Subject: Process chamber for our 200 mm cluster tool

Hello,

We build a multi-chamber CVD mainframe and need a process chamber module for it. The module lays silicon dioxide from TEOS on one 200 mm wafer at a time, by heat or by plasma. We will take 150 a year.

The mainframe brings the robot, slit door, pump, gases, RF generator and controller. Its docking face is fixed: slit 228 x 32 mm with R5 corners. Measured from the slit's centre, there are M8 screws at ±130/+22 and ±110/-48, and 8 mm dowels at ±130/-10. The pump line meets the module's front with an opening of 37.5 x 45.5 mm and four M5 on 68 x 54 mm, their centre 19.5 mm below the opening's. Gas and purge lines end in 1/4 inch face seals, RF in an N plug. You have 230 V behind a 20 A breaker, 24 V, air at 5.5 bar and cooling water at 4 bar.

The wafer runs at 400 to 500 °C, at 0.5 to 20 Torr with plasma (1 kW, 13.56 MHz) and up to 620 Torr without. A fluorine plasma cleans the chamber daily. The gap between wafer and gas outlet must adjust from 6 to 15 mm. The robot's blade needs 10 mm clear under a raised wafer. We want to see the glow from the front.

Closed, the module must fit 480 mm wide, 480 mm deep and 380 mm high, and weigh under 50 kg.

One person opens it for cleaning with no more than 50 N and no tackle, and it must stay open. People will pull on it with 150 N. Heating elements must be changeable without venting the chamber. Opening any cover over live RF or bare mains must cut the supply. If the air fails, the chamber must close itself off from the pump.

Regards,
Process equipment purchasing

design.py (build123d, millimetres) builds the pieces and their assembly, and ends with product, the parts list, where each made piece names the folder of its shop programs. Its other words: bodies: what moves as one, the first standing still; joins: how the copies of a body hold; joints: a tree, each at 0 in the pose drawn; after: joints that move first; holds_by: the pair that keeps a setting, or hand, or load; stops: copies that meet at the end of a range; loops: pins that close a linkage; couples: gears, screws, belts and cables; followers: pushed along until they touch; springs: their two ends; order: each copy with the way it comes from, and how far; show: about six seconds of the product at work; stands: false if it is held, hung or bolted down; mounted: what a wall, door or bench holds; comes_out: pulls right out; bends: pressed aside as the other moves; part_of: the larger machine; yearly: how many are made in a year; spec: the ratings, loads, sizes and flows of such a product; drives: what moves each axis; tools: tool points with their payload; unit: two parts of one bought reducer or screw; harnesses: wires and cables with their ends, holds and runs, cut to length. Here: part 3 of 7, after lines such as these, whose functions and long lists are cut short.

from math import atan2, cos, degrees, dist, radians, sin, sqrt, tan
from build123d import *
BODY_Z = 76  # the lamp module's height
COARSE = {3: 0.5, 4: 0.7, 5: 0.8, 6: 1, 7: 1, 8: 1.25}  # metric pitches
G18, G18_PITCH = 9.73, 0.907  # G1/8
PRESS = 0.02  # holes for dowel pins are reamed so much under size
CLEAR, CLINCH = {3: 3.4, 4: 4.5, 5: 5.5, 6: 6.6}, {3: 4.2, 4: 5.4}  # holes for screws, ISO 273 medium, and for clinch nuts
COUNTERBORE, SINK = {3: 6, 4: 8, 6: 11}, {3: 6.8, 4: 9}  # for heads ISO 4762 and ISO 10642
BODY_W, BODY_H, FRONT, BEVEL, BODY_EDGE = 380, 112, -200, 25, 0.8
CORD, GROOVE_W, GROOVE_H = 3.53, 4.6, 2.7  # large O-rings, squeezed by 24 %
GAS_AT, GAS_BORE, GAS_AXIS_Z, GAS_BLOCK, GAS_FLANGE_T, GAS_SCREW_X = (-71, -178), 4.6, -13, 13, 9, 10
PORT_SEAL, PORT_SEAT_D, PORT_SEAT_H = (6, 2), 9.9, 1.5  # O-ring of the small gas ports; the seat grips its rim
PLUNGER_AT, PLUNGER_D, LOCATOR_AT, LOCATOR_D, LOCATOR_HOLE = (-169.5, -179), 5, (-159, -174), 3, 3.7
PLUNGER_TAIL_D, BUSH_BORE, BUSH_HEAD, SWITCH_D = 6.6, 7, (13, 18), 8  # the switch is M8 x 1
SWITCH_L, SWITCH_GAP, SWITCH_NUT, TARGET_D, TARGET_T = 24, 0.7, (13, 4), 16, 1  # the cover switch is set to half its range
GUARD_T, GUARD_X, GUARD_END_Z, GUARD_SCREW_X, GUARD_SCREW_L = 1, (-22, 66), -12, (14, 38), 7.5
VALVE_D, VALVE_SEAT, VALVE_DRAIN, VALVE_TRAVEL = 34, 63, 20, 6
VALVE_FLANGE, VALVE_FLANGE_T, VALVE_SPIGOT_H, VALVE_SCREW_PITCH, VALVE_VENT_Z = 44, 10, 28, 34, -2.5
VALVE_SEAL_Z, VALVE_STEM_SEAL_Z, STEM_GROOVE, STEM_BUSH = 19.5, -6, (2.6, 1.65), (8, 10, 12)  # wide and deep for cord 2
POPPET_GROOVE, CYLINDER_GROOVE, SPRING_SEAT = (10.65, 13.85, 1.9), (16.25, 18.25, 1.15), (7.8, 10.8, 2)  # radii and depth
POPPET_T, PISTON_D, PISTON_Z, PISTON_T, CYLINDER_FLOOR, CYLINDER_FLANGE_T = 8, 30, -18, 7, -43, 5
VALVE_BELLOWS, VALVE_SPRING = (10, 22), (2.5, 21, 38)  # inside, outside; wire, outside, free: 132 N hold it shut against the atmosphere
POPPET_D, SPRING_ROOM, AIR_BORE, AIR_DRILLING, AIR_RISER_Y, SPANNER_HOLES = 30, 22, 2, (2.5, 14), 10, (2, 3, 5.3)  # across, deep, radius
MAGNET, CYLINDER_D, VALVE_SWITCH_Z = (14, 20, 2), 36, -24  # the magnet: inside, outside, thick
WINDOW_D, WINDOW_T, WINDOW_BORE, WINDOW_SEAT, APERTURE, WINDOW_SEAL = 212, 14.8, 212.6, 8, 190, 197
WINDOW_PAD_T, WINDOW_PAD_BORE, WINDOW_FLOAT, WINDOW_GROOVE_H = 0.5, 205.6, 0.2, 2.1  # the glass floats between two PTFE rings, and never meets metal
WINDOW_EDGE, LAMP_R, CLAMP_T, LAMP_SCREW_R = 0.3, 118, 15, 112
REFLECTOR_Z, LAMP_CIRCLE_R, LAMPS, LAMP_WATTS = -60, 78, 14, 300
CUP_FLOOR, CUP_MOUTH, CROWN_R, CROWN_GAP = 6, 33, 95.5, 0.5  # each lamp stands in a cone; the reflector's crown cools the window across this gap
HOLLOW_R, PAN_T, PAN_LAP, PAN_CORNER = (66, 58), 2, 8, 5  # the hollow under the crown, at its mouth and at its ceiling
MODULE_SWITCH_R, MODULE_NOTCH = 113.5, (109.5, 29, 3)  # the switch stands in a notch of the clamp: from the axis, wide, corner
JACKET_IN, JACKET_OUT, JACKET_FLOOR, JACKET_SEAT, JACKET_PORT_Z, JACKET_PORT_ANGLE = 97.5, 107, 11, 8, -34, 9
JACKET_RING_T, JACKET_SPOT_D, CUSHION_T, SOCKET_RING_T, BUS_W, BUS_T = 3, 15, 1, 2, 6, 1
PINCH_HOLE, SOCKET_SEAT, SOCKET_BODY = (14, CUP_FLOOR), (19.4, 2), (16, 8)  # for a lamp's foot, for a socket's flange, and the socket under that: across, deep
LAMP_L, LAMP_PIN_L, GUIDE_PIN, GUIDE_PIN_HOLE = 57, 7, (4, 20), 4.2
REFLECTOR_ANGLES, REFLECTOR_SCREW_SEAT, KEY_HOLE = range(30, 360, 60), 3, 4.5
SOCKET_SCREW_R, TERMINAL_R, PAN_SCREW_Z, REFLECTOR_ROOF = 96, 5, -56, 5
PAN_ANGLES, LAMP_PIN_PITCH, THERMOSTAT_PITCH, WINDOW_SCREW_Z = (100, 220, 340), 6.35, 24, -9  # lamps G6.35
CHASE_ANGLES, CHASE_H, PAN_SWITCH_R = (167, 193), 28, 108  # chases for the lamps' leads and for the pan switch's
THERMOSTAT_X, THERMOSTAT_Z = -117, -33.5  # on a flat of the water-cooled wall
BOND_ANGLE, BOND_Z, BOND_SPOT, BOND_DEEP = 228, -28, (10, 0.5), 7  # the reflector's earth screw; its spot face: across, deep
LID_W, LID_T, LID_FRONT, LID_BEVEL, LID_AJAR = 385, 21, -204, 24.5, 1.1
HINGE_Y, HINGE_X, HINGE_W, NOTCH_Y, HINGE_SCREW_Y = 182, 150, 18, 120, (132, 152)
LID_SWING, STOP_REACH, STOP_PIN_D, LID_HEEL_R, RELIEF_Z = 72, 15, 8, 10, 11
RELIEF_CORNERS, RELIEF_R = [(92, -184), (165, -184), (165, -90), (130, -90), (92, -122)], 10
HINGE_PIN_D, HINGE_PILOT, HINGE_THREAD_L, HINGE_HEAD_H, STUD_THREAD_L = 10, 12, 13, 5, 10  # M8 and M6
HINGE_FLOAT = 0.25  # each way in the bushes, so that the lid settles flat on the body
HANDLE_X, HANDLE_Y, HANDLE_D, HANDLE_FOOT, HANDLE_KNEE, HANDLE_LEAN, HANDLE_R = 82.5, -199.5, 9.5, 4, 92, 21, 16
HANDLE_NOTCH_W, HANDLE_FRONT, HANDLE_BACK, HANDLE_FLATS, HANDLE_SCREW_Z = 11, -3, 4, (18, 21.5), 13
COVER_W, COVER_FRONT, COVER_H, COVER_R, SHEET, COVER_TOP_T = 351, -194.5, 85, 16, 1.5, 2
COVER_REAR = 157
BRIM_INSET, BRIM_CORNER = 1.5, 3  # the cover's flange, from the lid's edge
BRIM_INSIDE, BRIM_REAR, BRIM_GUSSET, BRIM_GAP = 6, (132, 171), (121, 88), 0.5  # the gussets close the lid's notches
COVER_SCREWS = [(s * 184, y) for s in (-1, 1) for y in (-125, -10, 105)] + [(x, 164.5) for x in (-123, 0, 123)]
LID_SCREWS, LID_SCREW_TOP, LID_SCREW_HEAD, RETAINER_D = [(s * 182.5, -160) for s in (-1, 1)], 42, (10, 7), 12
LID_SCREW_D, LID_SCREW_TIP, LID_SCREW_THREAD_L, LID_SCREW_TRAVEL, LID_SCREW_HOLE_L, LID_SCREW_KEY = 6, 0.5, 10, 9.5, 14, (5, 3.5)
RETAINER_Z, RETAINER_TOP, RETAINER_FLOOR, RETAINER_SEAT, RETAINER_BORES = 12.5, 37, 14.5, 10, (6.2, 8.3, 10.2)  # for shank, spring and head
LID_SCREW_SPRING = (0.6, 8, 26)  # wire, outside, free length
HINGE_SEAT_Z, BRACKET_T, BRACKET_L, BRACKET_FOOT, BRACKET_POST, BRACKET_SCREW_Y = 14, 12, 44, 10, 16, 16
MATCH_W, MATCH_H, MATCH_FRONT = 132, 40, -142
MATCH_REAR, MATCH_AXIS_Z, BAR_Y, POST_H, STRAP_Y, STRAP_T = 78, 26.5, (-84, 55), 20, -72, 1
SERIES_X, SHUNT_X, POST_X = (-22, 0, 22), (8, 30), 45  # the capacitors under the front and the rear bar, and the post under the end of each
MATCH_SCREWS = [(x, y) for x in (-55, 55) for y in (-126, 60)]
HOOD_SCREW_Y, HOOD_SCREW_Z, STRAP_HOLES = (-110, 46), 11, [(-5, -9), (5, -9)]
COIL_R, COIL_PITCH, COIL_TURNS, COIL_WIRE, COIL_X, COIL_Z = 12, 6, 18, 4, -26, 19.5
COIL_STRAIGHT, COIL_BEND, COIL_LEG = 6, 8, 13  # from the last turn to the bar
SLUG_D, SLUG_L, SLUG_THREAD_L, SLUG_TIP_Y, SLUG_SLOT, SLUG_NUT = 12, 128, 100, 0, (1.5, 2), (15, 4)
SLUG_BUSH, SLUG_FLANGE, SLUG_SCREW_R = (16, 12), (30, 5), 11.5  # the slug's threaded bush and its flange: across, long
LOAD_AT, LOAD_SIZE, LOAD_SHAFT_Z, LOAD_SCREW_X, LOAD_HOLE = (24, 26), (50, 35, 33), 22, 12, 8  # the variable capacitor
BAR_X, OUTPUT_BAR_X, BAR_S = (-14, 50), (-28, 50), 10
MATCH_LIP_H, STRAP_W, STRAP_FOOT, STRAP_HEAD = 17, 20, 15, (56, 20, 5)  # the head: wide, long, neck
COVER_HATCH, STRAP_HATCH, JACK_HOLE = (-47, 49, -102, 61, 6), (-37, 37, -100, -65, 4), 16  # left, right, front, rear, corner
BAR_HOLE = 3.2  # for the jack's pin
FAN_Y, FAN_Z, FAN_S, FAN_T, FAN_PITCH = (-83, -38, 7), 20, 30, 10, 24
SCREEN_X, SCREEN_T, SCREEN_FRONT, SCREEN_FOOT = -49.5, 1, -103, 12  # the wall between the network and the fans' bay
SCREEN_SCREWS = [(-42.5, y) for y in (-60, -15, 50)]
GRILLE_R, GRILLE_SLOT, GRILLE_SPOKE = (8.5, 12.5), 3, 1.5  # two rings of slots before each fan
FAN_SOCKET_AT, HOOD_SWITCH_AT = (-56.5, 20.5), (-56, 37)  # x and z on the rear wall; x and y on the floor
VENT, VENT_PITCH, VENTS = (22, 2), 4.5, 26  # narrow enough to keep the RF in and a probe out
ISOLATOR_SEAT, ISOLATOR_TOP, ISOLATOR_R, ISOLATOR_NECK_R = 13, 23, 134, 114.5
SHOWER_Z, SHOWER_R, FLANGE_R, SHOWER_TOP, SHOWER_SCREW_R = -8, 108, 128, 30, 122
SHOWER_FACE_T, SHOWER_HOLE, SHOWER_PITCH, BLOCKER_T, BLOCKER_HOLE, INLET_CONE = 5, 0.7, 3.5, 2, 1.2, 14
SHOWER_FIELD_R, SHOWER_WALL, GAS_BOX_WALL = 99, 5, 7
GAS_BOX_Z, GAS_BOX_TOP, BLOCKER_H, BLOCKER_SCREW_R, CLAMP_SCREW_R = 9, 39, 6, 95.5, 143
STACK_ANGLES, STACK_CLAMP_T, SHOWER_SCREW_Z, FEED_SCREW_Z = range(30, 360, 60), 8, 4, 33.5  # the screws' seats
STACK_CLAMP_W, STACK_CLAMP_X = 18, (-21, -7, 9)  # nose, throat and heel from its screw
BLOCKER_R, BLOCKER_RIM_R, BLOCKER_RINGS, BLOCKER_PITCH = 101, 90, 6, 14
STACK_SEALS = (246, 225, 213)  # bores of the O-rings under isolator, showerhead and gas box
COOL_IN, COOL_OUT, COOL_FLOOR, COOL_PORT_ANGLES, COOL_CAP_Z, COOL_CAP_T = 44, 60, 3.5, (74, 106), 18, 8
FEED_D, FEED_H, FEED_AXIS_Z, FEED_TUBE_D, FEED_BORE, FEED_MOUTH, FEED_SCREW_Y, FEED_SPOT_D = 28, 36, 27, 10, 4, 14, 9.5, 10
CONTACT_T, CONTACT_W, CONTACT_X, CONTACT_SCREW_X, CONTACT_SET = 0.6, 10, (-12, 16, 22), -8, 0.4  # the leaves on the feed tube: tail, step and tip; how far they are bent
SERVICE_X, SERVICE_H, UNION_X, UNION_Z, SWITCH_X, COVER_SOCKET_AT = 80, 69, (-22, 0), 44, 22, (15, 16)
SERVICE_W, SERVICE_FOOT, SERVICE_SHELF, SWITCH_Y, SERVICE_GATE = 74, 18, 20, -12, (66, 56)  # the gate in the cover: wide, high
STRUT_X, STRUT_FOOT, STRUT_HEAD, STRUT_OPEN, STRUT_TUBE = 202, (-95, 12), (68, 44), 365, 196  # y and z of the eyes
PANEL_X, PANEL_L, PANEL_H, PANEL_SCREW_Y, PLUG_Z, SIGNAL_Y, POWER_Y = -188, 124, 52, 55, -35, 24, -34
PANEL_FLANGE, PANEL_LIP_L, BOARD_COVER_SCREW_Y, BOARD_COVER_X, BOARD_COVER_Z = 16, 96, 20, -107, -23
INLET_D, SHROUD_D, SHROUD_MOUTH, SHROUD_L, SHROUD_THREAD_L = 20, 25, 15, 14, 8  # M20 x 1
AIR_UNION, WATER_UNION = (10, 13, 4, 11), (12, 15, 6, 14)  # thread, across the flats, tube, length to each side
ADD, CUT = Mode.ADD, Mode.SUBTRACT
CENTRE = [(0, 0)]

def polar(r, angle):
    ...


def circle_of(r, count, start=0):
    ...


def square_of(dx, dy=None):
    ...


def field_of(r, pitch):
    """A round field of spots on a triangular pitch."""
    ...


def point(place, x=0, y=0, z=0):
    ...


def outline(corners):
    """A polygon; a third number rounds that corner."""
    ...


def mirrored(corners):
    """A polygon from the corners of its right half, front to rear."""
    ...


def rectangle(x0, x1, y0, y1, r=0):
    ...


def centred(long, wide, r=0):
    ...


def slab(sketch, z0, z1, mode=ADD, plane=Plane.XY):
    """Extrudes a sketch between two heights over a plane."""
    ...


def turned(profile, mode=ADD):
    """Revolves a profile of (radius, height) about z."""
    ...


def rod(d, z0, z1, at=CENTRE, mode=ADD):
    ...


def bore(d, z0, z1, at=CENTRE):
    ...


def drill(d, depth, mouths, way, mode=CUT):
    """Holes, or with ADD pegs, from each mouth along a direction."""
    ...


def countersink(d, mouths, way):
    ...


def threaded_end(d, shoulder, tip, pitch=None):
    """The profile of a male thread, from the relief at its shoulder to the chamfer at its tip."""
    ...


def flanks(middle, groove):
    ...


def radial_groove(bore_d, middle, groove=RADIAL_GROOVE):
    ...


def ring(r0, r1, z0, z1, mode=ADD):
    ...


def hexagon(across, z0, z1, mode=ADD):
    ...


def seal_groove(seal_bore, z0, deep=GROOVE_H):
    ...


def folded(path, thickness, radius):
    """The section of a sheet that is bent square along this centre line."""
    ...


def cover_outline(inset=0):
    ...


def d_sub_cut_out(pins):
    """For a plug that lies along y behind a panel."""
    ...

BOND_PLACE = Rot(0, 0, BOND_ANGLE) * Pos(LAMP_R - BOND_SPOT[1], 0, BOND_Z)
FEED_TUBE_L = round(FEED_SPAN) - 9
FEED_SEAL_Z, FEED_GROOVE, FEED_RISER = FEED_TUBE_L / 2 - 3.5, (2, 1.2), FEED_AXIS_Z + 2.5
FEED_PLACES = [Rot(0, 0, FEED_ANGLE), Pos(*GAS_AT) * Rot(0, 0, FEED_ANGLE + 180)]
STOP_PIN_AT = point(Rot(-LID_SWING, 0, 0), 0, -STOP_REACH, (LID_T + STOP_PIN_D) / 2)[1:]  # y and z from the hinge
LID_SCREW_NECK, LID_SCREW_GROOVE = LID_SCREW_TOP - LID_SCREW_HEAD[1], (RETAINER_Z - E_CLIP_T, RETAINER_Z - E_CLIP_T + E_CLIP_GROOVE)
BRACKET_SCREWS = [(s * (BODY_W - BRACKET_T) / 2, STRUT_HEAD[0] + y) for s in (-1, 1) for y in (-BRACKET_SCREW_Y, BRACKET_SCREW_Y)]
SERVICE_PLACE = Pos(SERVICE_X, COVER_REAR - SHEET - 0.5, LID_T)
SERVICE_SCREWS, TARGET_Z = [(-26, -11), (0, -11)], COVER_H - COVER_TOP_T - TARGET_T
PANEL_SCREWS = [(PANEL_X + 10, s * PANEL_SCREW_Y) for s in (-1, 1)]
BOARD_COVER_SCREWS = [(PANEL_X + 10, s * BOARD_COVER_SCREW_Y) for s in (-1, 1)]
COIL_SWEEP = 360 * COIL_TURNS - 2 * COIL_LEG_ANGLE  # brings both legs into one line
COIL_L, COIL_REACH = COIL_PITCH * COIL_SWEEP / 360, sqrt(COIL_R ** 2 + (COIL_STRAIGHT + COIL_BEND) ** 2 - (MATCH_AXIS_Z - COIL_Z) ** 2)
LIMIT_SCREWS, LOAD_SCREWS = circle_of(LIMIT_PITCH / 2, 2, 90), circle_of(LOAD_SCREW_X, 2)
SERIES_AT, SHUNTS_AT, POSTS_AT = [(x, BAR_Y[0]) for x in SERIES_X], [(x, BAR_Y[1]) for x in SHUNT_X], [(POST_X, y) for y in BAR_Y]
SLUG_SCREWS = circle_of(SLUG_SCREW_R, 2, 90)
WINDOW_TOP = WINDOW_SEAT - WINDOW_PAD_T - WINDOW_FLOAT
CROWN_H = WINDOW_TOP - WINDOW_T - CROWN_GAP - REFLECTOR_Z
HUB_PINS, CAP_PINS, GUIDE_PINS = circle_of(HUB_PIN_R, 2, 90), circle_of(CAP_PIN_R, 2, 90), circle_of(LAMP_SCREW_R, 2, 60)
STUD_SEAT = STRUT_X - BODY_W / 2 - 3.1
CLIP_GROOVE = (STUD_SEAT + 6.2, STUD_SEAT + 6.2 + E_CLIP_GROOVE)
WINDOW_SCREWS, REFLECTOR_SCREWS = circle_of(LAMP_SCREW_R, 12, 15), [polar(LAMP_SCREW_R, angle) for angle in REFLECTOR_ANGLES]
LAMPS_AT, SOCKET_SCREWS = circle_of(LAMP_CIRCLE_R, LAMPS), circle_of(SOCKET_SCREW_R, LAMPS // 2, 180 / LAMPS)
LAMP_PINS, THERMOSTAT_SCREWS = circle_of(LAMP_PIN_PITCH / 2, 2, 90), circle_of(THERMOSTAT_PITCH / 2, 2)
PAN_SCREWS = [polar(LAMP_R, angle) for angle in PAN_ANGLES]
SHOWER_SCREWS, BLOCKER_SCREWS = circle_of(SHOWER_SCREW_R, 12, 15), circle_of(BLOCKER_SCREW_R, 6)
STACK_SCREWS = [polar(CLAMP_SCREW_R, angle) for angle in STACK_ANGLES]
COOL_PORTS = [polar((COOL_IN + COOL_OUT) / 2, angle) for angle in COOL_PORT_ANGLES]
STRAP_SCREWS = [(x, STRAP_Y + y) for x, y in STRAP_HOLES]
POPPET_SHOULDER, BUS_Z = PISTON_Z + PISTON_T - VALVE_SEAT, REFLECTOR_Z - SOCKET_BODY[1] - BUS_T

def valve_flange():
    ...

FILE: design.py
def make_valve_bonnet():
    r, half, (stem, bush, bush_l) = VALVE_D / 2 - 0.05, VALVE_FLANGE / 2, STEM_BUSH
    with BuildPart() as bonnet:
        slab(valve_flange(), -VALVE_FLANGE_T, 0)
        turned([(0, 0), (r, 0), (r, VALVE_SPIGOT_H - 3.5), (r - 0.6, VALVE_SPIGOT_H - 2), (VALVE_BELLOWS[1] / 2, VALVE_SPIGOT_H - 2),
                (VALVE_BELLOWS[1] / 2, VALVE_SPIGOT_H), (0, VALVE_SPIGOT_H)])  # the bellows is welded to the rim of the top step
        radial_groove(VALVE_D, VALVE_SEAL_Z)
        bore(stem + 0.2, -VALVE_FLANGE_T, VALVE_SPIGOT_H)
        bore(bush, VALVE_SPIGOT_H - bush_l, VALVE_SPIGOT_H)
        bore(stem + 2 * STEM_GROOVE[1], *flanks(VALVE_STEM_SEAL_Z, STEM_GROOVE))
        bore(CLEAR[4], -VALVE_FLANGE_T, 0, square_of(VALVE_SCREW_PITCH))
        drill(5, 6.5, [(0, half, -VALVE_FLANGE_T / 2)], (0, -1, 0))  # M5 air port, led to the top of the piston
        drill(*AIR_DRILLING, [(0, half, -VALVE_FLANGE_T / 2)], (0, -1, 0))
        bore(AIR_BORE, -VALVE_FLANGE_T, -VALVE_FLANGE_T / 2, [(0, AIR_RISER_Y)])
        drill(AIR_BORE, half, [(half, 0, VALVE_VENT_Z)], (-1, 0, 0))  # vents the inside of the bellows, past the seam of the bush
    return bonnet.part


def make_valve_poppet():
    """Origin on the sealing face; the O-ring is bonded into its groove, and the piston is screwed on with thread sealant."""
    stem, tip, (inner, outer, deep) = STEM_BUSH[0] / 2 - 0.02, POPPET_SHOULDER - PISTON_T, POPPET_GROOVE
    with BuildPart() as poppet:
        turned([(0, 0), (POPPET_D / 2, 0), (POPPET_D / 2, 2 - POPPET_T), (VALVE_BELLOWS[1] / 2, 2 - POPPET_T), (VALVE_BELLOWS[1] / 2, -POPPET_T), (stem, -POPPET_T),
                (stem, POPPET_SHOULDER + 1), (stem - 0.4, POPPET_SHOULDER), *threaded_end(5, POPPET_SHOULDER, tip), (0, tip)])
        ring(inner, outer, -deep, 0, CUT)
    return poppet.part


def make_valve_bellows():
    return make_sleeve(*VALVE_BELLOWS, VALVE_SEAT - POPPET_T - VALVE_SPIGOT_H)


def make_valve_piston():
    r, (inner, outer, deep), (pin, pin_l, pin_r) = PISTON_D / 2 - 0.05, SPRING_SEAT, SPANNER_HOLES
    with BuildPart() as piston:
        turned([(2.5, 0), (r - 0.3, 0), (r, 0.8), (r, PISTON_T), (2.5, PISTON_T)])  # M5
        radial_groove(PISTON_D, PISTON_T / 2, STEM_GROOVE)
        ring(inner, outer, 0, deep, CUT)
        bore(pin, 0, pin_l, circle_of(pin_r, 2))  # for a pin spanner
        ring(MAGNET[0] / 2 - 0.1, MAGNET[1] / 2 + 0.1, PISTON_T - MAGNET[2], PISTON_T, CUT)
    return piston.part


def make_valve_spring():
    wire, outside, _ = VALVE_SPRING
    return make_sleeve(outside - 2 * wire, outside, PISTON_Z + SPRING_SEAT[2] - CYLINDER_FLOOR)


def make_valve_cylinder():
    """Origin on its joint face; the step in the bore stops the piston."""
    floor, stop, r = CYLINDER_FLOOR + VALVE_FLANGE_T, PISTON_Z - VALVE_TRAVEL + VALVE_FLANGE_T, PISTON_D / 2
    inner, outer, deep = CYLINDER_GROOVE
    with BuildPart() as cup:
        slab(valve_flange(), -CYLINDER_FLANGE_T, 0)
        turned([(0, floor - 3), (CYLINDER_D / 2, floor - 3, 2), (CYLINDER_D / 2, -CYLINDER_FLANGE_T), (0, -CYLINDER_FLANGE_T)])
        turned([(0, floor), (SPRING_ROOM / 2, floor), (SPRING_ROOM / 2, stop), (r, stop), (r, -1), (r + 0.4, 0), (0, 0)], CUT)
        bore(AIR_BORE, floor - 3, floor)
        ring(inner, outer, -deep, 0, CUT)
        bore(CLEAR[4], -CYLINDER_FLANGE_T, 0, square_of(VALVE_SCREW_PITCH))
    return cup.part


# Window and lamp module

def make_heating_window():  # outside the aperture its top face carries a sealed mirror coat, which shades the O-ring
    with BuildPart() as window:
        rod(WINDOW_D, 0, WINDOW_T)
        chamfer(window.edges().filter_by(GeomType.CIRCLE), WINDOW_EDGE)
    return window.part


def make_window_cushion():
    return make_sleeve(APERTURE + 2, WINDOW_D, CUSHION_T)


def make_window_pad():  # outside the O-ring, it bears the atmosphere's push
    return make_sleeve(WINDOW_PAD_BORE, WINDOW_D, WINDOW_PAD_T)


def module_notch():
    near, wide, corner = MODULE_NOTCH
    return rectangle(-LAMP_R - 12, -near, -wide / 2, wide / 2, corner)


def make_window_clamp():
    ledge = WINDOW_TOP - WINDOW_T - CUSHION_T
    with BuildPart() as clamp:
        turned([(APERTURE / 2 + 1, -CLAMP_T), (LAMP_R, -CLAMP_T), (LAMP_R, 0), (WINDOW_BORE / 2, 0), (WINDOW_BORE / 2, ledge), (APERTURE / 2 + 1, ledge)])
        bore(CLEAR[4], -CLAMP_T, 0, WINDOW_SCREWS)
        bore(COUNTERBORE[4], -CLAMP_T, WINDOW_SCREW_Z, WINDOW_SCREWS)
        bore(4, -CLAMP_T, 0, REFLECTOR_SCREWS)
        bore(GUIDE_PIN_HOLE, -CLAMP_T, 0, GUIDE_PINS)
        slab(module_notch(), -CLAMP_T, 0, CUT)
    return clamp.part


def jacket_outline():
    """The water jacket; a dam parts inlet from outlet."""
    with BuildSketch() as jacket:
        Circle(JACKET_OUT)
        Circle(JACKET_IN, mode=CUT)
        add(rectangle(0, LAMP_R, -5, 5), mode=CUT)
        fillet(jacket.vertices(), 4.5)
    return jacket.sketch


def wire_chase(angle):
    return Rot(0, 0, angle) * rectangle(JACKET_OUT + 2.5, LAMP_R + 12, -5, 5, 4.5)


def screw_notch(angle):
    return Rot(0, 0, angle) * rectangle(LAMP_SCREW_R - 5.5, LAMP_R + 12, -5.5, 5.5, 5)


def make_lamp_reflector():
    """A ring of gilded cups, in a water-cooled wall, beams the light at the susceptor's outer zone. The crown carries them up through the clamp to the window."""
    top, (mouth, dome) = -CLAMP_T - REFLECTOR_Z, HOLLOW_R
    ceiling, port_z, spigot = CROWN_H - REFLECTOR_ROOF, JACKET_PORT_Z - REFLECTOR_Z, LAMP_R - PAN_T - 0.2
    with BuildPart() as reflector:
        turned([(0, ceiling), (dome, ceiling, 4), (mouth, 0), (spigot - 0.5, 0), (spigot, 1), (spigot, PAN_LAP), (LAMP_R, PAN_LAP), (LAMP_R, top),
                (CROWN_R, top), (CROWN_R, CROWN_H), (0, CROWN_H)])
        with Locations(*[(x, y, (CUP_FLOOR + CROWN_H) / 2) for x, y in LAMPS_AT]):
            Cone(PINCH_HOLE[0] / 2, CUP_MOUTH / 2, CROWN_H - CUP_FLOOR, mode=CUT)
        # The jacket's ring lies low enough for its welds to stay under the joint face
        ring(JACKET_IN - 1, JACKET_OUT + 1, top - JACKET_SEAT, top, CUT)
        slab(jacket_outline(), JACKET_FLOOR, top, CUT)
        for s in (-1, 1):
            way = Vector(*polar(1, s * JACKET_PORT_ANGLE))
            drill(G18, 14, [way * (LAMP_R - 1) + (0, 0, port_z)], -way)
            drill(JACKET_SPOT_D, 2, [way * (LAMP_R - 1) + (0, 0, port_z)], way)
        for angle in CHASE_ANGLES:
            slab(wire_chase(angle), 0, CHASE_H, CUT)
        for d, deep in (PINCH_HOLE, SOCKET_SEAT):
            bore(d, 0, deep, LAMPS_AT)
        bore(CLEAR[4], 0, top, REFLECTOR_SCREWS)
        for angle in REFLECTOR_ANGLES:
            slab(screw_notch(angle), 0, REFLECTOR_SCREW_SEAT, CUT)
        bore(GUIDE_PIN[0] - PRESS, top - GUIDE_PIN[1] / 2, top, GUIDE_PINS)
        bore(3, 0, 8, SOCKET_SCREWS + [(-PAN_SWITCH_R, y) for _, y in LIMIT_SCREWS])
        # Seats of the thermostat and the earth screw
        slab(rectangle(-LAMP_R, THERMOSTAT_X, -LAMP_R, LAMP_R), 0, top, CUT)
        drill(3, 6, [(THERMOSTAT_X, 0, THERMOSTAT_Z - REFLECTOR_Z + z) for z, _ in THERMOSTAT_SCREWS], (1, 0, 0))
        way, seat = Vector(*polar(1, BOND_ANGLE)), [Vector(point(BOND_PLACE)) - (0, 0, REFLECTOR_Z)]
        drill(BOND_SPOT[0], 2, seat, way)
        drill(4, BOND_DEEP, seat, -way)
        for x, y in PAN_SCREWS:
            drill(3, 10, [(x, y, PAN_SCREW_Z - REFLECTOR_Z)], (-x, -y, 0))
    return reflector.part


def make_jacket_ring():
    return make_sleeve(2 * JACKET_IN - 1.8, 2 * JACKET_OUT + 1.8, JACKET_RING_T)


def make_socket_ring():  # clamps the sockets' flanges to the cooled reflector, and touches nothing live
    with BuildPart() as carrier:
        ring(HOLLOW_R[0] - 2, SOCKET_SCREW_R + 6, 0, SOCKET_RING_T)
        bore(SOCKET_BODY[0] + 0.4, 0, SOCKET_RING_T, LAMPS_AT)
        bore(CLEAR[3], 0, SOCKET_RING_T, SOCKET_SCREWS)
    return carrier.part


def bus_ring(r):
    with BuildPart() as bus:
        ring(r - BUS_W / 2, r + BUS_W / 2, 0, BUS_T)
        bore(CLEAR[3], 0, BUS_T, circle_of(r, LAMPS))
    return bus.part


def make_inner_bus_ring():
    return bus_ring(LAMP_CIRCLE_R - TERMINAL_R)


def make_outer_bus_ring():
    return bus_ring(LAMP_CIRCLE_R + TERMINAL_R)


def make_lamp_pan():
    rim = BODY_Z + REFLECTOR_Z + PAN_LAP
    with BuildPart() as pan:
        turned([(0, 0), (LAMP_R, 0, PAN_CORNER), (LAMP_R, rim), (LAMP_R - PAN_T, rim), (LAMP_R - PAN_T, PAN_T, PAN_CORNER - PAN_T), (0, PAN_T)])
        for x, y in PAN_SCREWS:
            drill(CLEAR[3], 2 * PAN_T, [(x, y, BODY_Z + PAN_SCREW_Z)], (-x, -y, 0))
        bore(KEY_HOLE, 0, PAN_CORNER, REFLECTOR_SCREWS)  # the module's screws are undone with the pan on
    return pan.part


# Lid, hinge and handle

def lid_outline():
    w, rear = LID_W / 2, HINGE_Y + LID_HEEL_R
    return mirrored([(w - LID_BEVEL, LID_FRONT), (w, LID_FRONT + LID_BEVEL), (w, NOTCH_Y, 3), (HINGE_X, NOTCH_Y, 7), (HINGE_X, rear)])


def handle_notches():
    return [Pos(s * HANDLE_X, 0) * rectangle(-HANDLE_NOTCH_W / 2, HANDLE_NOTCH_W / 2, LID_FRONT - 8, HANDLE_Y + HANDLE_BACK, 2.6) for s in (-1, 1)]


def relief_pockets():
    return [outline([(s * x, y, RELIEF_R) for x, y in RELIEF_CORNERS]) for s in (-1, 1)]


def make_lid():
    with BuildPart() as lid:
        slab(lid_outline(), 0, LID_T)
        for notch in handle_notches():
            slab(notch, HANDLE_FOOT, LID_T, CUT)
        drill(4, 11, [(s * HANDLE_X, HANDLE_Y + HANDLE_BACK, HANDLE_SCREW_Z) for s in (-1, 1)], (0, 1, 0))
        # The rear edge is round about the hinge, whose pins sit in a reamed pilot
        fillet(lid.edges().filter_by(Axis.X).group_by(Axis.Y)[-1], LID_HEEL_R)
        for s in (-1, 1):
            drill(HINGE_PIN_D, HINGE_PILOT, [(s * HINGE_X, HINGE_Y, LID_T / 2)], (-s, 0, 0))
            drill(8, HINGE_PILOT + HINGE_THREAD_L + 4, [(s * HINGE_X, HINGE_Y, LID_T / 2)], (-s, 0, 0))
        # Relief pockets, seat of the isolator, gas riser and tapped holes
        for pocket in relief_pockets():
            slab(pocket, RELIEF_Z, LID_T, CUT)
        bore(2 * ISOLATOR_NECK_R + 1, 0, LID_T)
        bore(2 * ISOLATOR_R + 1, ISOLATOR_SEAT, LID_T)
        seal_groove(STACK_SEALS[0], ISOLATOR_SEAT - GROOVE_H)
        bore(GAS_BORE, 0, LID_T, [GAS_AT])
        bore(LOCATOR_D - PRESS, 0, 7.5, [LOCATOR_AT])
        bore(RETAINER_SEAT, 0, LID_T, LID_SCREWS)
        bore(5, LID_T - 13, LID_T, STACK_SCREWS + BRACKET_SCREWS)
        bore(4, LID_T - 11, LID_T, [point(FEED_PLACES[1], 0, s * FEED_SCREW_Y) for s in (-1, 1)]
             + COVER_SCREWS + [point(SERVICE_PLACE, *at) for at in SERVICE_SCREWS])
    return lid.part


def make_lid_screw():
    """Draws the lid onto its seal until the vacuum holds it; undone, it springs back into the lid. Origin on the lid's underside."""
    r, rim, (key, deep) = LID_SCREW_D / 2, LID_SCREW_HEAD[0] / 2, LID_SCREW_KEY
    with BuildPart() as screw:
        turned([(0, LID_SCREW_TIP), (r, LID_SCREW_TIP), (r, LID_SCREW_NECK), (rim, LID_SCREW_NECK), (rim, LID_SCREW_TOP), (0, LID_SCREW_TOP)])
        chamfer(screw.edges().sort_by(Axis.Z)[0], 0.75 * COARSE[LID_SCREW_D])
        chamfer(screw.edges().sort_by(Axis.Z)[-1], 0.5)
        ring(2, r, *LID_SCREW_GROOVE, CUT)  # DIN 6799 4
        bore(key, LID_SCREW_TOP - deep - 0.5, LID_SCREW_TOP)
        slab(outline(circle_of(key / sqrt(3), 6)), LID_SCREW_TOP - deep, LID_SCREW_TOP, CUT)
    return screw.part


def make_screw_retainer():
    """Pressed into the lid up to its shoulder; the screw's head seats on the step inside. Origin on the lid's underside."""
    (shank, spring, head), step = (d / 2 for d in RETAINER_BORES), LID_SCREW_NECK - LID_SCREW_TRAVEL
    r, spigot = RETAINER_D / 2, RETAINER_SEAT / 2 + 0.015
    with BuildPart() as retainer:
        turned([(shank, RETAINER_Z), (spigot - 0.3, RETAINER_Z), (spigot, RETAINER_Z + 1), (spigot, LID_T), (r, LID_T), (r, RETAINER_TOP - 0.3), (r - 0.3, RETAINER_TOP),
                (head, RETAINER_TOP), (head, step), (spring, step), (spring, RETAINER_FLOOR), (shank, RETAINER_FLOOR)])
    return retainer.part


def make_lid_screw_spring():
    wire, outside, _ = LID_SCREW_SPRING
    return make_sleeve(outside - 2 * wire, outside, LID_SCREW_NECK - RETAINER_FLOOR)


def make_hinge_block():  # origin under the pin; the horn carries the lid's stop
    nose, axis_z, top = NOTCH_Y + 5 - HINGE_Y, LID_T / 2, LID_T - 0.5
    y, z = STOP_PIN_AT[0], STOP_PIN_AT[1] + axis_z
    with BuildPart() as block:
        slab(outline([(nose, 0), (y + 8, 0, 8), (y + 8, z + 8, 7.5), (y - 8, z + 8, 7.5), (y - 8, top, 4.5), (nose, top)]), -HINGE_W / 2, HINGE_W / 2, plane=Plane.YZ)
        drill(HINGE_PIN_D + 2, HINGE_W, [(-HINGE_W / 2, 0, axis_z)], (1, 0, 0))
        drill(STOP_PIN_D - PRESS, HINGE_W, [(-HINGE_W / 2, y, z)], (1, 0, 0))
        screws = [(0, screw_y - HINGE_Y) for screw_y in HINGE_SCREW_Y]
        bore(CLEAR[6], 0, LID_T, screws)
        bore(COUNTERBORE[6], HINGE_SEAT_Z, LID_T, screws)
    return block.part


def make_hinge_pin():
    neck, r, tip = HINGE_W + 1.5, HINGE_PIN_D / 2 - 0.02, -HINGE_PILOT - HINGE_THREAD_L
    journal = HINGE_PIN_D / 2 - HINGE_FLOAT
    with BuildPart() as pin:
        turned([(0, neck), (journal, neck), (journal, 0), (r, 0), (r, 1 - HINGE_PILOT), (r - 0.4, -HINGE_PILOT), *threaded_end(8, -HINGE_PILOT, tip), (0, tip)])
        hexagon(13, neck, neck + HINGE_HEAD_H)
    return pin.part


def make_strut_bracket():
    rise, half, foot, toe, post = STRUT_HEAD[1] - LID_T, BRACKET_T / 2, BRACKET_FOOT, BRACKET_L / 2, BRACKET_POST / 2
    with BuildPart() as bracket:
        slab(outline([(-toe, 0), (toe, 0), (toe, foot), (post, foot, 3), (post, rise + post, post - 1), (-post, rise + post, post - 1), (-post, foot, 3), (-toe, foot)]),
             -half, half, plane=Plane.YZ)
        drill(6, BRACKET_T, [(-half, 0, rise)], (1, 0, 0))
        bore(CLEAR[5], 0, foot, [(0, -BRACKET_SCREW_Y), (0, BRACKET_SCREW_Y)])
    return bracket.part


def make_strut_stud():
    with BuildPart() as stud:
        turned([(0, STUD_SEAT + 9), (2.5, STUD_SEAT + 9), (3, STUD_SEAT + 8.5), (3, 0), *threaded_end(6, 0, -STUD_THREAD_L), (0, -STUD_THREAD_L)])
        hexagon(10, 0, STUD_SEAT)
        ring(2.5, 3, *CLIP_GROOVE, CUT)  # DIN 6799 5
    return stud.part


def make_handle():
    """Origin between the legs, level with the lid's underside; the feet are milled flat on both sides."""
    leg = [(0, HANDLE_FOOT), (0, HANDLE_KNEE), (-HANDLE_LEAN, HANDLE_KNEE + HANDLE_LEAN)]
    with BuildPart() as handle:
        with BuildLine():
            FilletPolyline(*[(-HANDLE_X, y, z) for y, z in leg], *[(HANDLE_X, y, z) for y, z in leg[::-1]], radius=HANDLE_R)
        with BuildSketch(Plane((-HANDLE_X, 0, HANDLE_FOOT))):
            Circle(HANDLE_D / 2)
        sweep()
        for (y0, y1), top in zip(((-HANDLE_D, HANDLE_FRONT), (HANDLE_BACK, HANDLE_D)), HANDLE_FLATS):
            slab(rectangle(-LID_W / 2, LID_W / 2, y0, y1), 0, top, CUT)
        drill(CLEAR[4], 2 * HANDLE_D, [(s * HANDLE_X, -HANDLE_D, HANDLE_SCREW_Z) for s in (-1, 1)], (0, 1, 0))
    return handle.part


# Gas box

def make_isolator():
    low, top, inside = 0.2 - ISOLATOR_SEAT, ISOLATOR_TOP - ISOLATOR_SEAT, SHOWER_R + 0.5
    with BuildPart() as isolator:
        turned([(inside, low + 0.5), (inside + 0.5, low), (ISOLATOR_NECK_R - 0.5, low), (ISOLATOR_NECK_R, low + 0.5), (ISOLATOR_NECK_R, 0, 0.4), (ISOLATOR_R - 0.5, 0),
                (ISOLATOR_R, 0.5), (ISOLATOR_R, top - 0.5), (ISOLATOR_R - 0.5, top), (inside + 0.5, top), (inside, top - 0.5)])
    return isolator.part

def make_showerhead():
    """Origin on its face."""
    flange, top, inside = ISOLATOR_TOP - SHOWER_Z, SHOWER_TOP - SHOWER_Z, SHOWER_R - SHOWER_WALL
    with BuildPart() as head:
        turned([(0, 0), (SHOWER_R, 0, 2), (SHOWER_R, flange), (FLANGE_R, flange), (FLANGE_R, top), (inside, top), (inside, SHOWER_FACE_T, 1), (0, SHOWER_FACE_T)])
        seal_groove(STACK_SEALS[1], flange)
        bore(4, flange, top, SHOWER_SCREWS)
        # Some 2,900 fine holes are drilled over the wafer; one in four is drawn
        bore(SHOWER_HOLE, -1, SHOWER_FACE_T + 1, field_of(SHOWER_FIELD_R, 2 * SHOWER_PITCH))
    return head.part


def make_blocker_plate():
    with BuildPart() as blocker:
        turned([(0, 0), (BLOCKER_R, 0), (BLOCKER_R, BLOCKER_H), (BLOCKER_RIM_R, BLOCKER_H), (BLOCKER_RIM_R, BLOCKER_T), (0, BLOCKER_T)])
        bore(BLOCKER_HOLE, 0, BLOCKER_T, [at for k in range(1, BLOCKER_RINGS + 1) for at in circle_of(BLOCKER_PITCH * k, 6 * k)])
        bore(CLEAR[3], 0, BLOCKER_H, BLOCKER_SCREWS)
        countersink(SINK[3], BLOCKER_SCREWS, (0, 0, 1))
    return blocker.part


def coolant_passage():
    """A ring with a dam between its ports."""
    with BuildSketch() as passage:
        Circle(COOL_OUT)
        Circle(COOL_IN, mode=CUT)
        add(rectangle(-4, 4, 0, FLANGE_R), mode=CUT)
        fillet([v for v in passage.vertices() if v.Y > 1], 5.5)
    return passage.sketch


def make_gas_box():
    """Origin on its underside."""
    floor, flange, top, cap = (z - GAS_BOX_Z for z in (LID_T, SHOWER_TOP, GAS_BOX_TOP, COOL_CAP_Z))
    r = SHOWER_R - SHOWER_WALL - 0.5
    well = r - GAS_BOX_WALL
    with BuildPart() as box:
        turned([(GAS_BORE / 2, 0), (r - 1, 0), (r, 1), (r, flange), (FLANGE_R, flange), (FLANGE_R, top), (well, top), (well, floor, 2), (GAS_BORE / 2, floor)])
        countersink(INLET_CONE, [(0, 0, 0)], (0, 0, 1))
        seal_groove(STACK_SEALS[2], flange)
        ring(COOL_IN - 2, COOL_OUT + 2, cap, floor, CUT)
        slab(coolant_passage(), COOL_FLOOR, floor, CUT)
        bore(CLEAR[4], flange, top, SHOWER_SCREWS)
        bore(COUNTERBORE[4], flange + SHOWER_SCREW_Z, top, SHOWER_SCREWS)
        bore(3, 0, 7.5, BLOCKER_SCREWS)
        bore(4, floor - 9, floor, [point(FEED_PLACES[0], 0, s * FEED_SCREW_Y) for s in (-1, 1)])
        bore(3, floor - 7, floor, STRAP_SCREWS)
    return box.part


def make_coolant_cap():
    with BuildPart() as cap:
        ring(COOL_IN - 1.9, COOL_OUT + 1.9, 0, COOL_CAP_T)
        bore(G18, 0, COOL_CAP_T, COOL_PORTS)
    return cap.part


def make_stack_clamp():
    """Origin under its screw; the nose bears on the gas box's flange."""
    (nose, throat, heel), seat = STACK_CLAMP_X, GAS_BOX_TOP - LID_T
    top = seat + STACK_CLAMP_T
    with BuildPart() as clamp:
        slab(outline([(throat, 0), (heel, 0), (heel, top, 2), (nose, top, 2), (nose, seat), (throat, seat)]), -STACK_CLAMP_W / 2, STACK_CLAMP_W / 2, plane=Plane.XZ)
        bore(CLEAR[5], 0, top)
    return clamp.part


def make_feed_block():
    screws = [(0, -FEED_SCREW_Y), (0, FEED_SCREW_Y)]
    with BuildPart() as block:
        turned([(0, 0), (FEED_D / 2, 0), (FEED_D / 2, FEED_H - 1), (FEED_D / 2 - 1, FEED_H), (0, FEED_H)])
        turned([(0, 0), (GAS_BORE / 2, 0), (GAS_BORE / 2, FEED_RISER), (0, FEED_RISER + GAS_BORE / 2 * tan(radians(20)))], CUT)
        bore(PORT_SEAT_D, 0, PORT_SEAT_H)
        drill(FEED_BORE, FEED_D, [(0, 0, FEED_AXIS_Z)], (1, 0, 0))
        drill(FEED_TUBE_D, FEED_D, [(4, 0, FEED_AXIS_Z)], (1, 0, 0))
        countersink(FEED_MOUTH, [(FEED_D / 2, 0, FEED_AXIS_Z)], (-1, 0, 0))
        bore(CLEAR[4], 0, FEED_H, screws)
        bore(FEED_SPOT_D, FEED_SCREW_Z, FEED_H, screws)
        bore(3, FEED_H - 8, FEED_H, [(CONTACT_SCREW_X, 0)])
    return block.part


def make_feed_tube():
    """Insulates the live gas box from the earthed lid; it floats on an O-ring in each block.
    A resistive glaze of 100 kilohm, between two metallised ends, grades the RF voltage along the gas and keeps the tube warm."""
    with BuildPart() as tube:
        ring(FEED_BORE / 2, FEED_TUBE_D / 2 - 0.05, -FEED_TUBE_L / 2, FEED_TUBE_L / 2)
        for s in (-1, 1):
            radial_groove(FEED_TUBE_D, s * FEED_SEAL_Z, FEED_GROOVE)
    return tube.part


def make_feed_contact():
    """A leaf that joins a feed block to the tube's metallised end. The block's two screws keep it from turning. Origin on the block's top."""
    (tail, step, tip), half = CONTACT_X, CONTACT_T / 2
    low = FEED_AXIS_Z + FEED_TUBE_D / 2 - 0.05 - CONTACT_SET - FEED_H + half
    with BuildPart() as leaf:
        slab(folded([(tail, half), (step, half), (step, low), (tip, low)], CONTACT_T, 2 * CONTACT_T), -CONTACT_W / 2, CONTACT_W / 2, plane=Plane.XZ)
        bore(CLEAR[3], 0, CONTACT_T, [(CONTACT_SCREW_X, 0)])
    return leaf.part


def make_service_bracket():
    """Origin at the foot of its rear face; it carries the coolant unions, the cover switch and its socket."""
    half, side = SHEET / 2, SERVICE_W / 2
    with BuildPart() as bracket:
        slab(folded([(-SERVICE_FOOT, half), (-half, half), (-half, SERVICE_H - half), (-SERVICE_SHELF, SERVICE_H - half)], SHEET, SHEET), -side, side, plane=Plane.YZ)
        slab(rectangle(-side, SWITCH_X - 12, -SERVICE_SHELF, 0), SERVICE_H - 6, SERVICE_H, CUT)
        bore(CLEAR[4], 0, SHEET, SERVICE_SCREWS)
        bore(SWITCH_D + 0.2, SERVICE_H - SHEET, SERVICE_H, [(SWITCH_X, SWITCH_Y)])
        drill(WATER_UNION[0] + 0.2, SHEET, [(x, 0, UNION_Z) for x in UNION_X], (0, -1, 0))
        slab(Pos(*COVER_SOCKET_AT) * Rot(0, 0, 90) * d_sub_cut_out(9), 0, SHEET, CUT, Plane.XZ)
    return bracket.part


# Cover and RF match

def make_cover_wall():
    wide, high = SERVICE_GATE
    with BuildPart() as wall:
        slab(cover_outline() - cover_outline(SHEET), SHEET, COVER_H - COVER_TOP_T)
        slab(Pos(SERVICE_X, 0) * rectangle(-wide / 2, wide / 2, -high, high, 4), -COVER_REAR, SHEET - COVER_REAR, CUT, Plane.XZ)
    return wall.part


def make_cover_flange():
    """The cover's foot, which follows the lid's edge."""
    side, front, back, r = LID_W / 2 - BRIM_INSET, LID_FRONT + BRIM_INSET, NOTCH_Y - BRIM_INSET, BRIM_CORNER
    (tail_x, tail_y), (gusset_x, gusset_y), inside = BRIM_REAR, BRIM_GUSSET, COVER_W / 2 - BRIM_INSIDE
    with BuildPart() as flange:
        with BuildSketch():
            add(mirrored([(side - LID_BEVEL, front, r), (side, front + LID_BEVEL, r), (side, back, r)]))
            add(cover_outline())
            add(rectangle(-tail_x, tail_x, 0, tail_y, r))
            add(mirrored([(inside, COVER_FRONT + BRIM_INSIDE, COVER_R - BRIM_INSIDE), (inside, gusset_y, r), (gusset_x, COVER_REAR - SHEET, r)]), mode=CUT)
            # Room for the service bracket's unions, the gas feed, the handle, the lid screws and the gas springs' brackets
            add(Pos(SERVICE_X, 0) * rectangle(-SERVICE_GATE[0] / 2, SERVICE_GATE[0] / 2, 0, tail_y), mode=CUT)
            with Locations(GAS_AT):
                Circle(FEED_D / 2 + BRIM_GAP, mode=CUT)
            for s, at in zip((-1, 1), LID_SCREWS):
                SlotCenterPoint((s * HANDLE_X, LID_FRONT), (s * HANDLE_X, HANDLE_Y - BRIM_GAP), HANDLE_NOTCH_W, mode=CUT)
                SlotCenterPoint((s * side, at[1]), at, RETAINER_D + 2 * BRIM_GAP, mode=CUT)
                with Locations((s * BODY_W / 2, STRUT_HEAD[0])):
                    RectangleRounded(2 * (BRACKET_T + BRIM_GAP), BRACKET_L + 2 * BRIM_GAP, 1, mode=CUT)
            with Locations(*COVER_SCREWS):
                Circle(CLEAR[4] / 2, mode=CUT)
        extrude(amount=SHEET)
    return flange.part


def make_cover_top():
    with BuildPart() as top:
        slab(cover_outline(), 0, COVER_TOP_T)
        fillet(top.edges().group_by(Axis.Z)[-1], SHEET)
        slab(rectangle(*COVER_HATCH), 0, COVER_TOP_T, CUT)
        bore(CLINCH[4], 0, COVER_TOP_T, MATCH_SCREWS)
        bore(COUNTERBORE[4], 0, COVER_TOP_T, [point(Pos(*HOOD_SWITCH_AT), *at) for at in LIMIT_SCREWS])
    return top.part


def make_switch_target():  # steel for the cover switch, which senses aluminium at less than half the range
    with BuildPart() as target:
        rod(TARGET_D, 0, TARGET_T)
    return target.part


def floor_screws():
    """Under the standoff insulator, the shunt capacitors, the variable capacitor, the hood switch's posts and the fan screen."""
    return [POSTS_AT[0], *SHUNTS_AT,
            *[(x + dx, y + dy) for (x, y), screws in ((LOAD_AT, LOAD_SCREWS), (HOOD_SWITCH_AT, LIMIT_SCREWS)) for dx, dy in screws], *SCREEN_SCREWS]


def make_match_chassis():
    half, w, high = SHEET / 2, MATCH_W / 2 - SHEET, MATCH_H - SHEET - 0.5
    with BuildPart() as chassis:
        slab(folded([(MATCH_FRONT + half, high), (MATCH_FRONT + half, half), (MATCH_REAR - half, half), (MATCH_REAR - half, high)], SHEET, SHEET), 0.5 - w, w - 0.5, plane=Plane.YZ)
        for s in (-1, 1):  # bend reliefs
            slab(Pos(s * w, 0) * rectangle(-4, 4, MATCH_FRONT + 4, MATCH_REAR - 4), 0, SHEET, CUT)
        slab(folded([(half - w, MATCH_LIP_H), (half - w, half), (w - half, half), (w - half, MATCH_LIP_H)], SHEET, SHEET), 6 - MATCH_REAR, -6 - MATCH_FRONT, plane=Plane.XZ)
        drill(CLINCH[3], MATCH_W, [(-MATCH_W / 2, y, HOOD_SCREW_Z) for y in HOOD_SCREW_Y], (1, 0, 0))
        bore(CLEAR[4], 0, SHEET, MATCH_SCREWS)
        bore(CLEAR[3], 0, SHEET, floor_screws())
        slab(rectangle(*STRAP_HATCH), 0, SHEET, CUT)
        # Jack, the slug's bush and the filtered plug in the rear wall
        drill(JACK_HOLE, SHEET, [(0, MATCH_REAR, MATCH_AXIS_Z)], (0, -1, 0))
        for d, spots in ((SLUG_BUSH[0] + 0.2, CENTRE), (CLEAR[3], SLUG_SCREWS)):
            drill(d, SHEET, [(COIL_X + x, MATCH_REAR, COIL_Z + z) for x, z in spots], (0, -1, 0))
        slab(Pos(*FAN_SOCKET_AT) * d_sub_cut_out(9), -MATCH_REAR, SHEET - MATCH_REAR, CUT, Plane.XZ)
    return chassis.part


def grille():
    with BuildSketch() as slots:
        for r in GRILLE_R[::-1]:
            Circle(r + GRILLE_SLOT / 2)
            Circle(r - GRILLE_SLOT / 2, mode=CUT)
        for angle in (-45, 45):
            Rectangle(FAN_S, GRILLE_SPOKE, angle, mode=CUT)
        with GridLocations(FAN_PITCH, FAN_PITCH, 2, 2):  # metal round the clinch nuts
            Circle(5, mode=CUT)
    return slots.sketch


def make_fan_screen():  # walls fans, hood switch and their wires off from the coil's field
    half, low, top, rear = SCREEN_T / 2, 2 * SHEET + 0.5, MATCH_H - SHEET - 0.5, MATCH_REAR - SHEET - 0.5
    wall, lip = SCREEN_X + half, 2 * SHEET + 0.5 - MATCH_W / 2
    with BuildPart() as screen:
        slab(folded([(lip, SCREEN_FRONT), (wall, SCREEN_FRONT), (wall, rear)], SCREEN_T, SCREEN_T), low + 1, top)
        slab(folded([(SCREEN_X + SCREEN_FOOT, SHEET + half), (wall, SHEET + half), (wall, top)], SCREEN_T, SCREEN_T), 4 - rear, -4 - SCREEN_FRONT, plane=Plane.XZ)
        for y in FAN_Y:
            slab(Pos(y, FAN_Z) * grille(), SCREEN_X, SCREEN_X + SCREEN_T, CUT, Plane.YZ)
            drill(CLINCH[3], SCREEN_T, [(SCREEN_X, y + dy, FAN_Z + dz) for dy, dz in square_of(FAN_PITCH)], (1, 0, 0))
        bore(CLINCH[3], SHEET, SHEET + SCREEN_T, SCREEN_SCREWS)
    return screen.part


def make_match_hood():
    w, top = (MATCH_W - SHEET) / 2, MATCH_H - SHEET / 2
    with BuildPart() as hood:
        slab(folded([(-w, 1), (-w, top), (w, top), (w, 1)], SHEET, SHEET), -MATCH_REAR, -MATCH_FRONT, plane=Plane.XZ)
        drill(CLEAR[3], MATCH_W, [(-MATCH_W / 2, y, HOOD_SCREW_Z) for y in HOOD_SCREW_Y], (1, 0, 0))
        drill(LOAD_HOLE, SHEET, [(MATCH_W / 2, LOAD_AT[1], LOAD_SHAFT_Z)], (-1, 0, 0))  # over the capacitor's earthed shaft
        with BuildSketch(Plane.YZ):  # the air goes in at the left and out at the right
            with Locations((FAN_Y[1], FAN_Z)), GridLocations(VENT_PITCH, 0, VENTS, 1):
                SlotOverall(*VENT, rotation=90)
        extrude(amount=MATCH_W, both=True, mode=CUT)
    return hood.part


def bus_bar(ends, capacitors):
    half = BAR_S / 2
    with BuildPart() as bar:
        slab(rectangle(*ends, -half, half), -half, half)
        bore(CLEAR[3], -half, half, [(x, 0) for x in (*capacitors, POST_X)])
        drill(COIL_WIRE + 0.1, BAR_S, [(COIL_X + COIL_REACH, -half, 0)], (0, 1, 0))
    return bar.part


def make_match_bar():  # from the jack to the shunt capacitors and the coil
    with BuildPart() as bar:
        add(bus_bar(BAR_X, SHUNT_X))
        drill(BAR_HOLE, BAR_S, [(0, -BAR_S / 2, 0)], (0, 1, 0))
    return bar.part


def make_output_bar():  # from the coil to the series capacitors
    return bus_bar(OUTPUT_BAR_X, SERIES_X)


def make_match_coil():  # wound about z from z = 0, with both legs along it
    leg = Vector(COIL_R, -COIL_STRAIGHT - COIL_BEND)
    foot, head, last = leg - (0, 0, COIL_BEND), leg + (0, 0, COIL_L + COIL_BEND), Vector(*polar(COIL_R, COIL_SWEEP), COIL_L)
    way_in, way_out = Vector(COIL_R, -COIL_STRAIGHT), last + polar(COIL_STRAIGHT, COIL_SWEEP + 90)
    with BuildPart() as coil:
        with BuildLine() as path:
            Line(foot - (0, 0, COIL_LEG), foot)
            TangentArc(foot, way_in, tangent=(0, 0, 1))
            Line(way_in, (COIL_R, 0, 0))
            for z in range(0, COIL_TURNS * COIL_PITCH, COIL_PITCH):
                Helix(COIL_PITCH, min(COIL_PITCH, COIL_L - z), COIL_R, (0, 0, z))
            Line(last, way_out)
            TangentArc(way_out, head, tangent=way_out - last)
            Line(head, head + (0, 0, COIL_LEG))
        with BuildSketch(Plane(foot - (0, 0, COIL_LEG))):
            Circle(COIL_WIRE / 2)
        sweep(path=path.wire(), transition=Transition.TRANSFORMED)
    return coil.part


def make_tuning_slug():  # screwed into the coil, it lowers the inductance; a nut outside the hood locks it to its bush
    r, (wide, deep) = SLUG_D / 2, SLUG_SLOT
    with BuildPart() as slug:
        turned([(0, 0), (r, 0, 2), (r, SLUG_L - 0.75), (r - 0.75, SLUG_L), (0, SLUG_L)])
        slab(centred(SLUG_D, wide), SLUG_L - deep, SLUG_L, CUT)
    return slug.part


def make_slug_bush():  # M12 x 1; screwed to the rear wall, it feeds, guides and earths the slug
    (barrel, long), (flange, thick) = SLUG_BUSH, SLUG_FLANGE
    with BuildPart() as bush:
        turned([(SLUG_D / 2, -long), (barrel / 2 - 0.5, -long), (barrel / 2, 0.5 - long), (barrel / 2, 0), (flange / 2, 0), (flange / 2, thick), (SLUG_D / 2, thick)])
        bore(3, 0, thick, SLUG_SCREWS)
    return bush.part


def make_rf_strap():  # its head carries the series capacitors
    top, half, (wide, long, neck) = COVER_H + SHEET, STRAP_T / 2, STRAP_HEAD
    with BuildPart() as strap:
        slab(folded([(-STRAP_FOOT, half), (half, half), (half, top - half), (-long, top - half)], STRAP_T, STRAP_T), -STRAP_W / 2, STRAP_W / 2, plane=Plane.YZ)
        slab(rectangle(-wide / 2, wide / 2, -long, -neck, 3), top - STRAP_T, top)
        bore(CLEAR[3], 0, STRAP_T, STRAP_HOLES)
        bore(CLEAR[3], top - STRAP_T, top, [(x, BAR_Y[0] - STRAP_Y) for x in SERIES_X])
    return strap.part


# Electrics

def make_connector_panel():
    half = SHEET / 2
    with BuildPart() as panel:
        slab(folded([(PANEL_FLANGE, -half), (half, -half), (half, 4 - PANEL_H)], SHEET, SHEET), -PANEL_L / 2, PANEL_L / 2, plane=Plane.XZ)
        slab(folded([(half, PLUG_Z), (half, half - PANEL_H), (PANEL_FLANGE, half - PANEL_H)], SHEET, SHEET), -PANEL_LIP_L / 2, PANEL_LIP_L / 2, plane=Plane.XZ)
        bore(CLINCH[3], -PANEL_H, SHEET - PANEL_H, [(x - PANEL_X, y) for x, y in BOARD_COVER_SCREWS])
        bore(CLEAR[4], -SHEET, 0, [(x - PANEL_X, y) for x, y in PANEL_SCREWS])
        drill(INLET_D + 0.2, SHEET, [(0, POWER_Y, PLUG_Z)], (1, 0, 0))
        slab(Pos(SIGNAL_Y, PLUG_Z) * Rot(0, 0, 90) * d_sub_cut_out(25), 0, SHEET, CUT, Plane.YZ)
    return panel.part


def make_board_cover():
    """Closes the room of the board and the lamps' leads, from the connector panel to the lamp module; the harnesses pass over its ends."""
    end, floor = (PANEL_L - GUARD_T) / 2, -PANEL_H - GUARD_T / 2
    with BuildPart() as cover:
        slab(folded([(-end, BOARD_COVER_Z), (-end, floor), (end, floor), (end, BOARD_COVER_Z)], GUARD_T, GUARD_T), PANEL_X + SHEET + 0.5, BOARD_COVER_X, plane=Plane.YZ)
        fillet(cover.edges().filter_by(Axis.Y).group_by(Axis.Z)[-1], 4)
        bore(2 * LAMP_R + 6, -PANEL_H - GUARD_T, -PANEL_H)
        bore(CLEAR[3], -PANEL_H - GUARD_T, -PANEL_H, BOARD_COVER_SCREWS)
    return cover.part
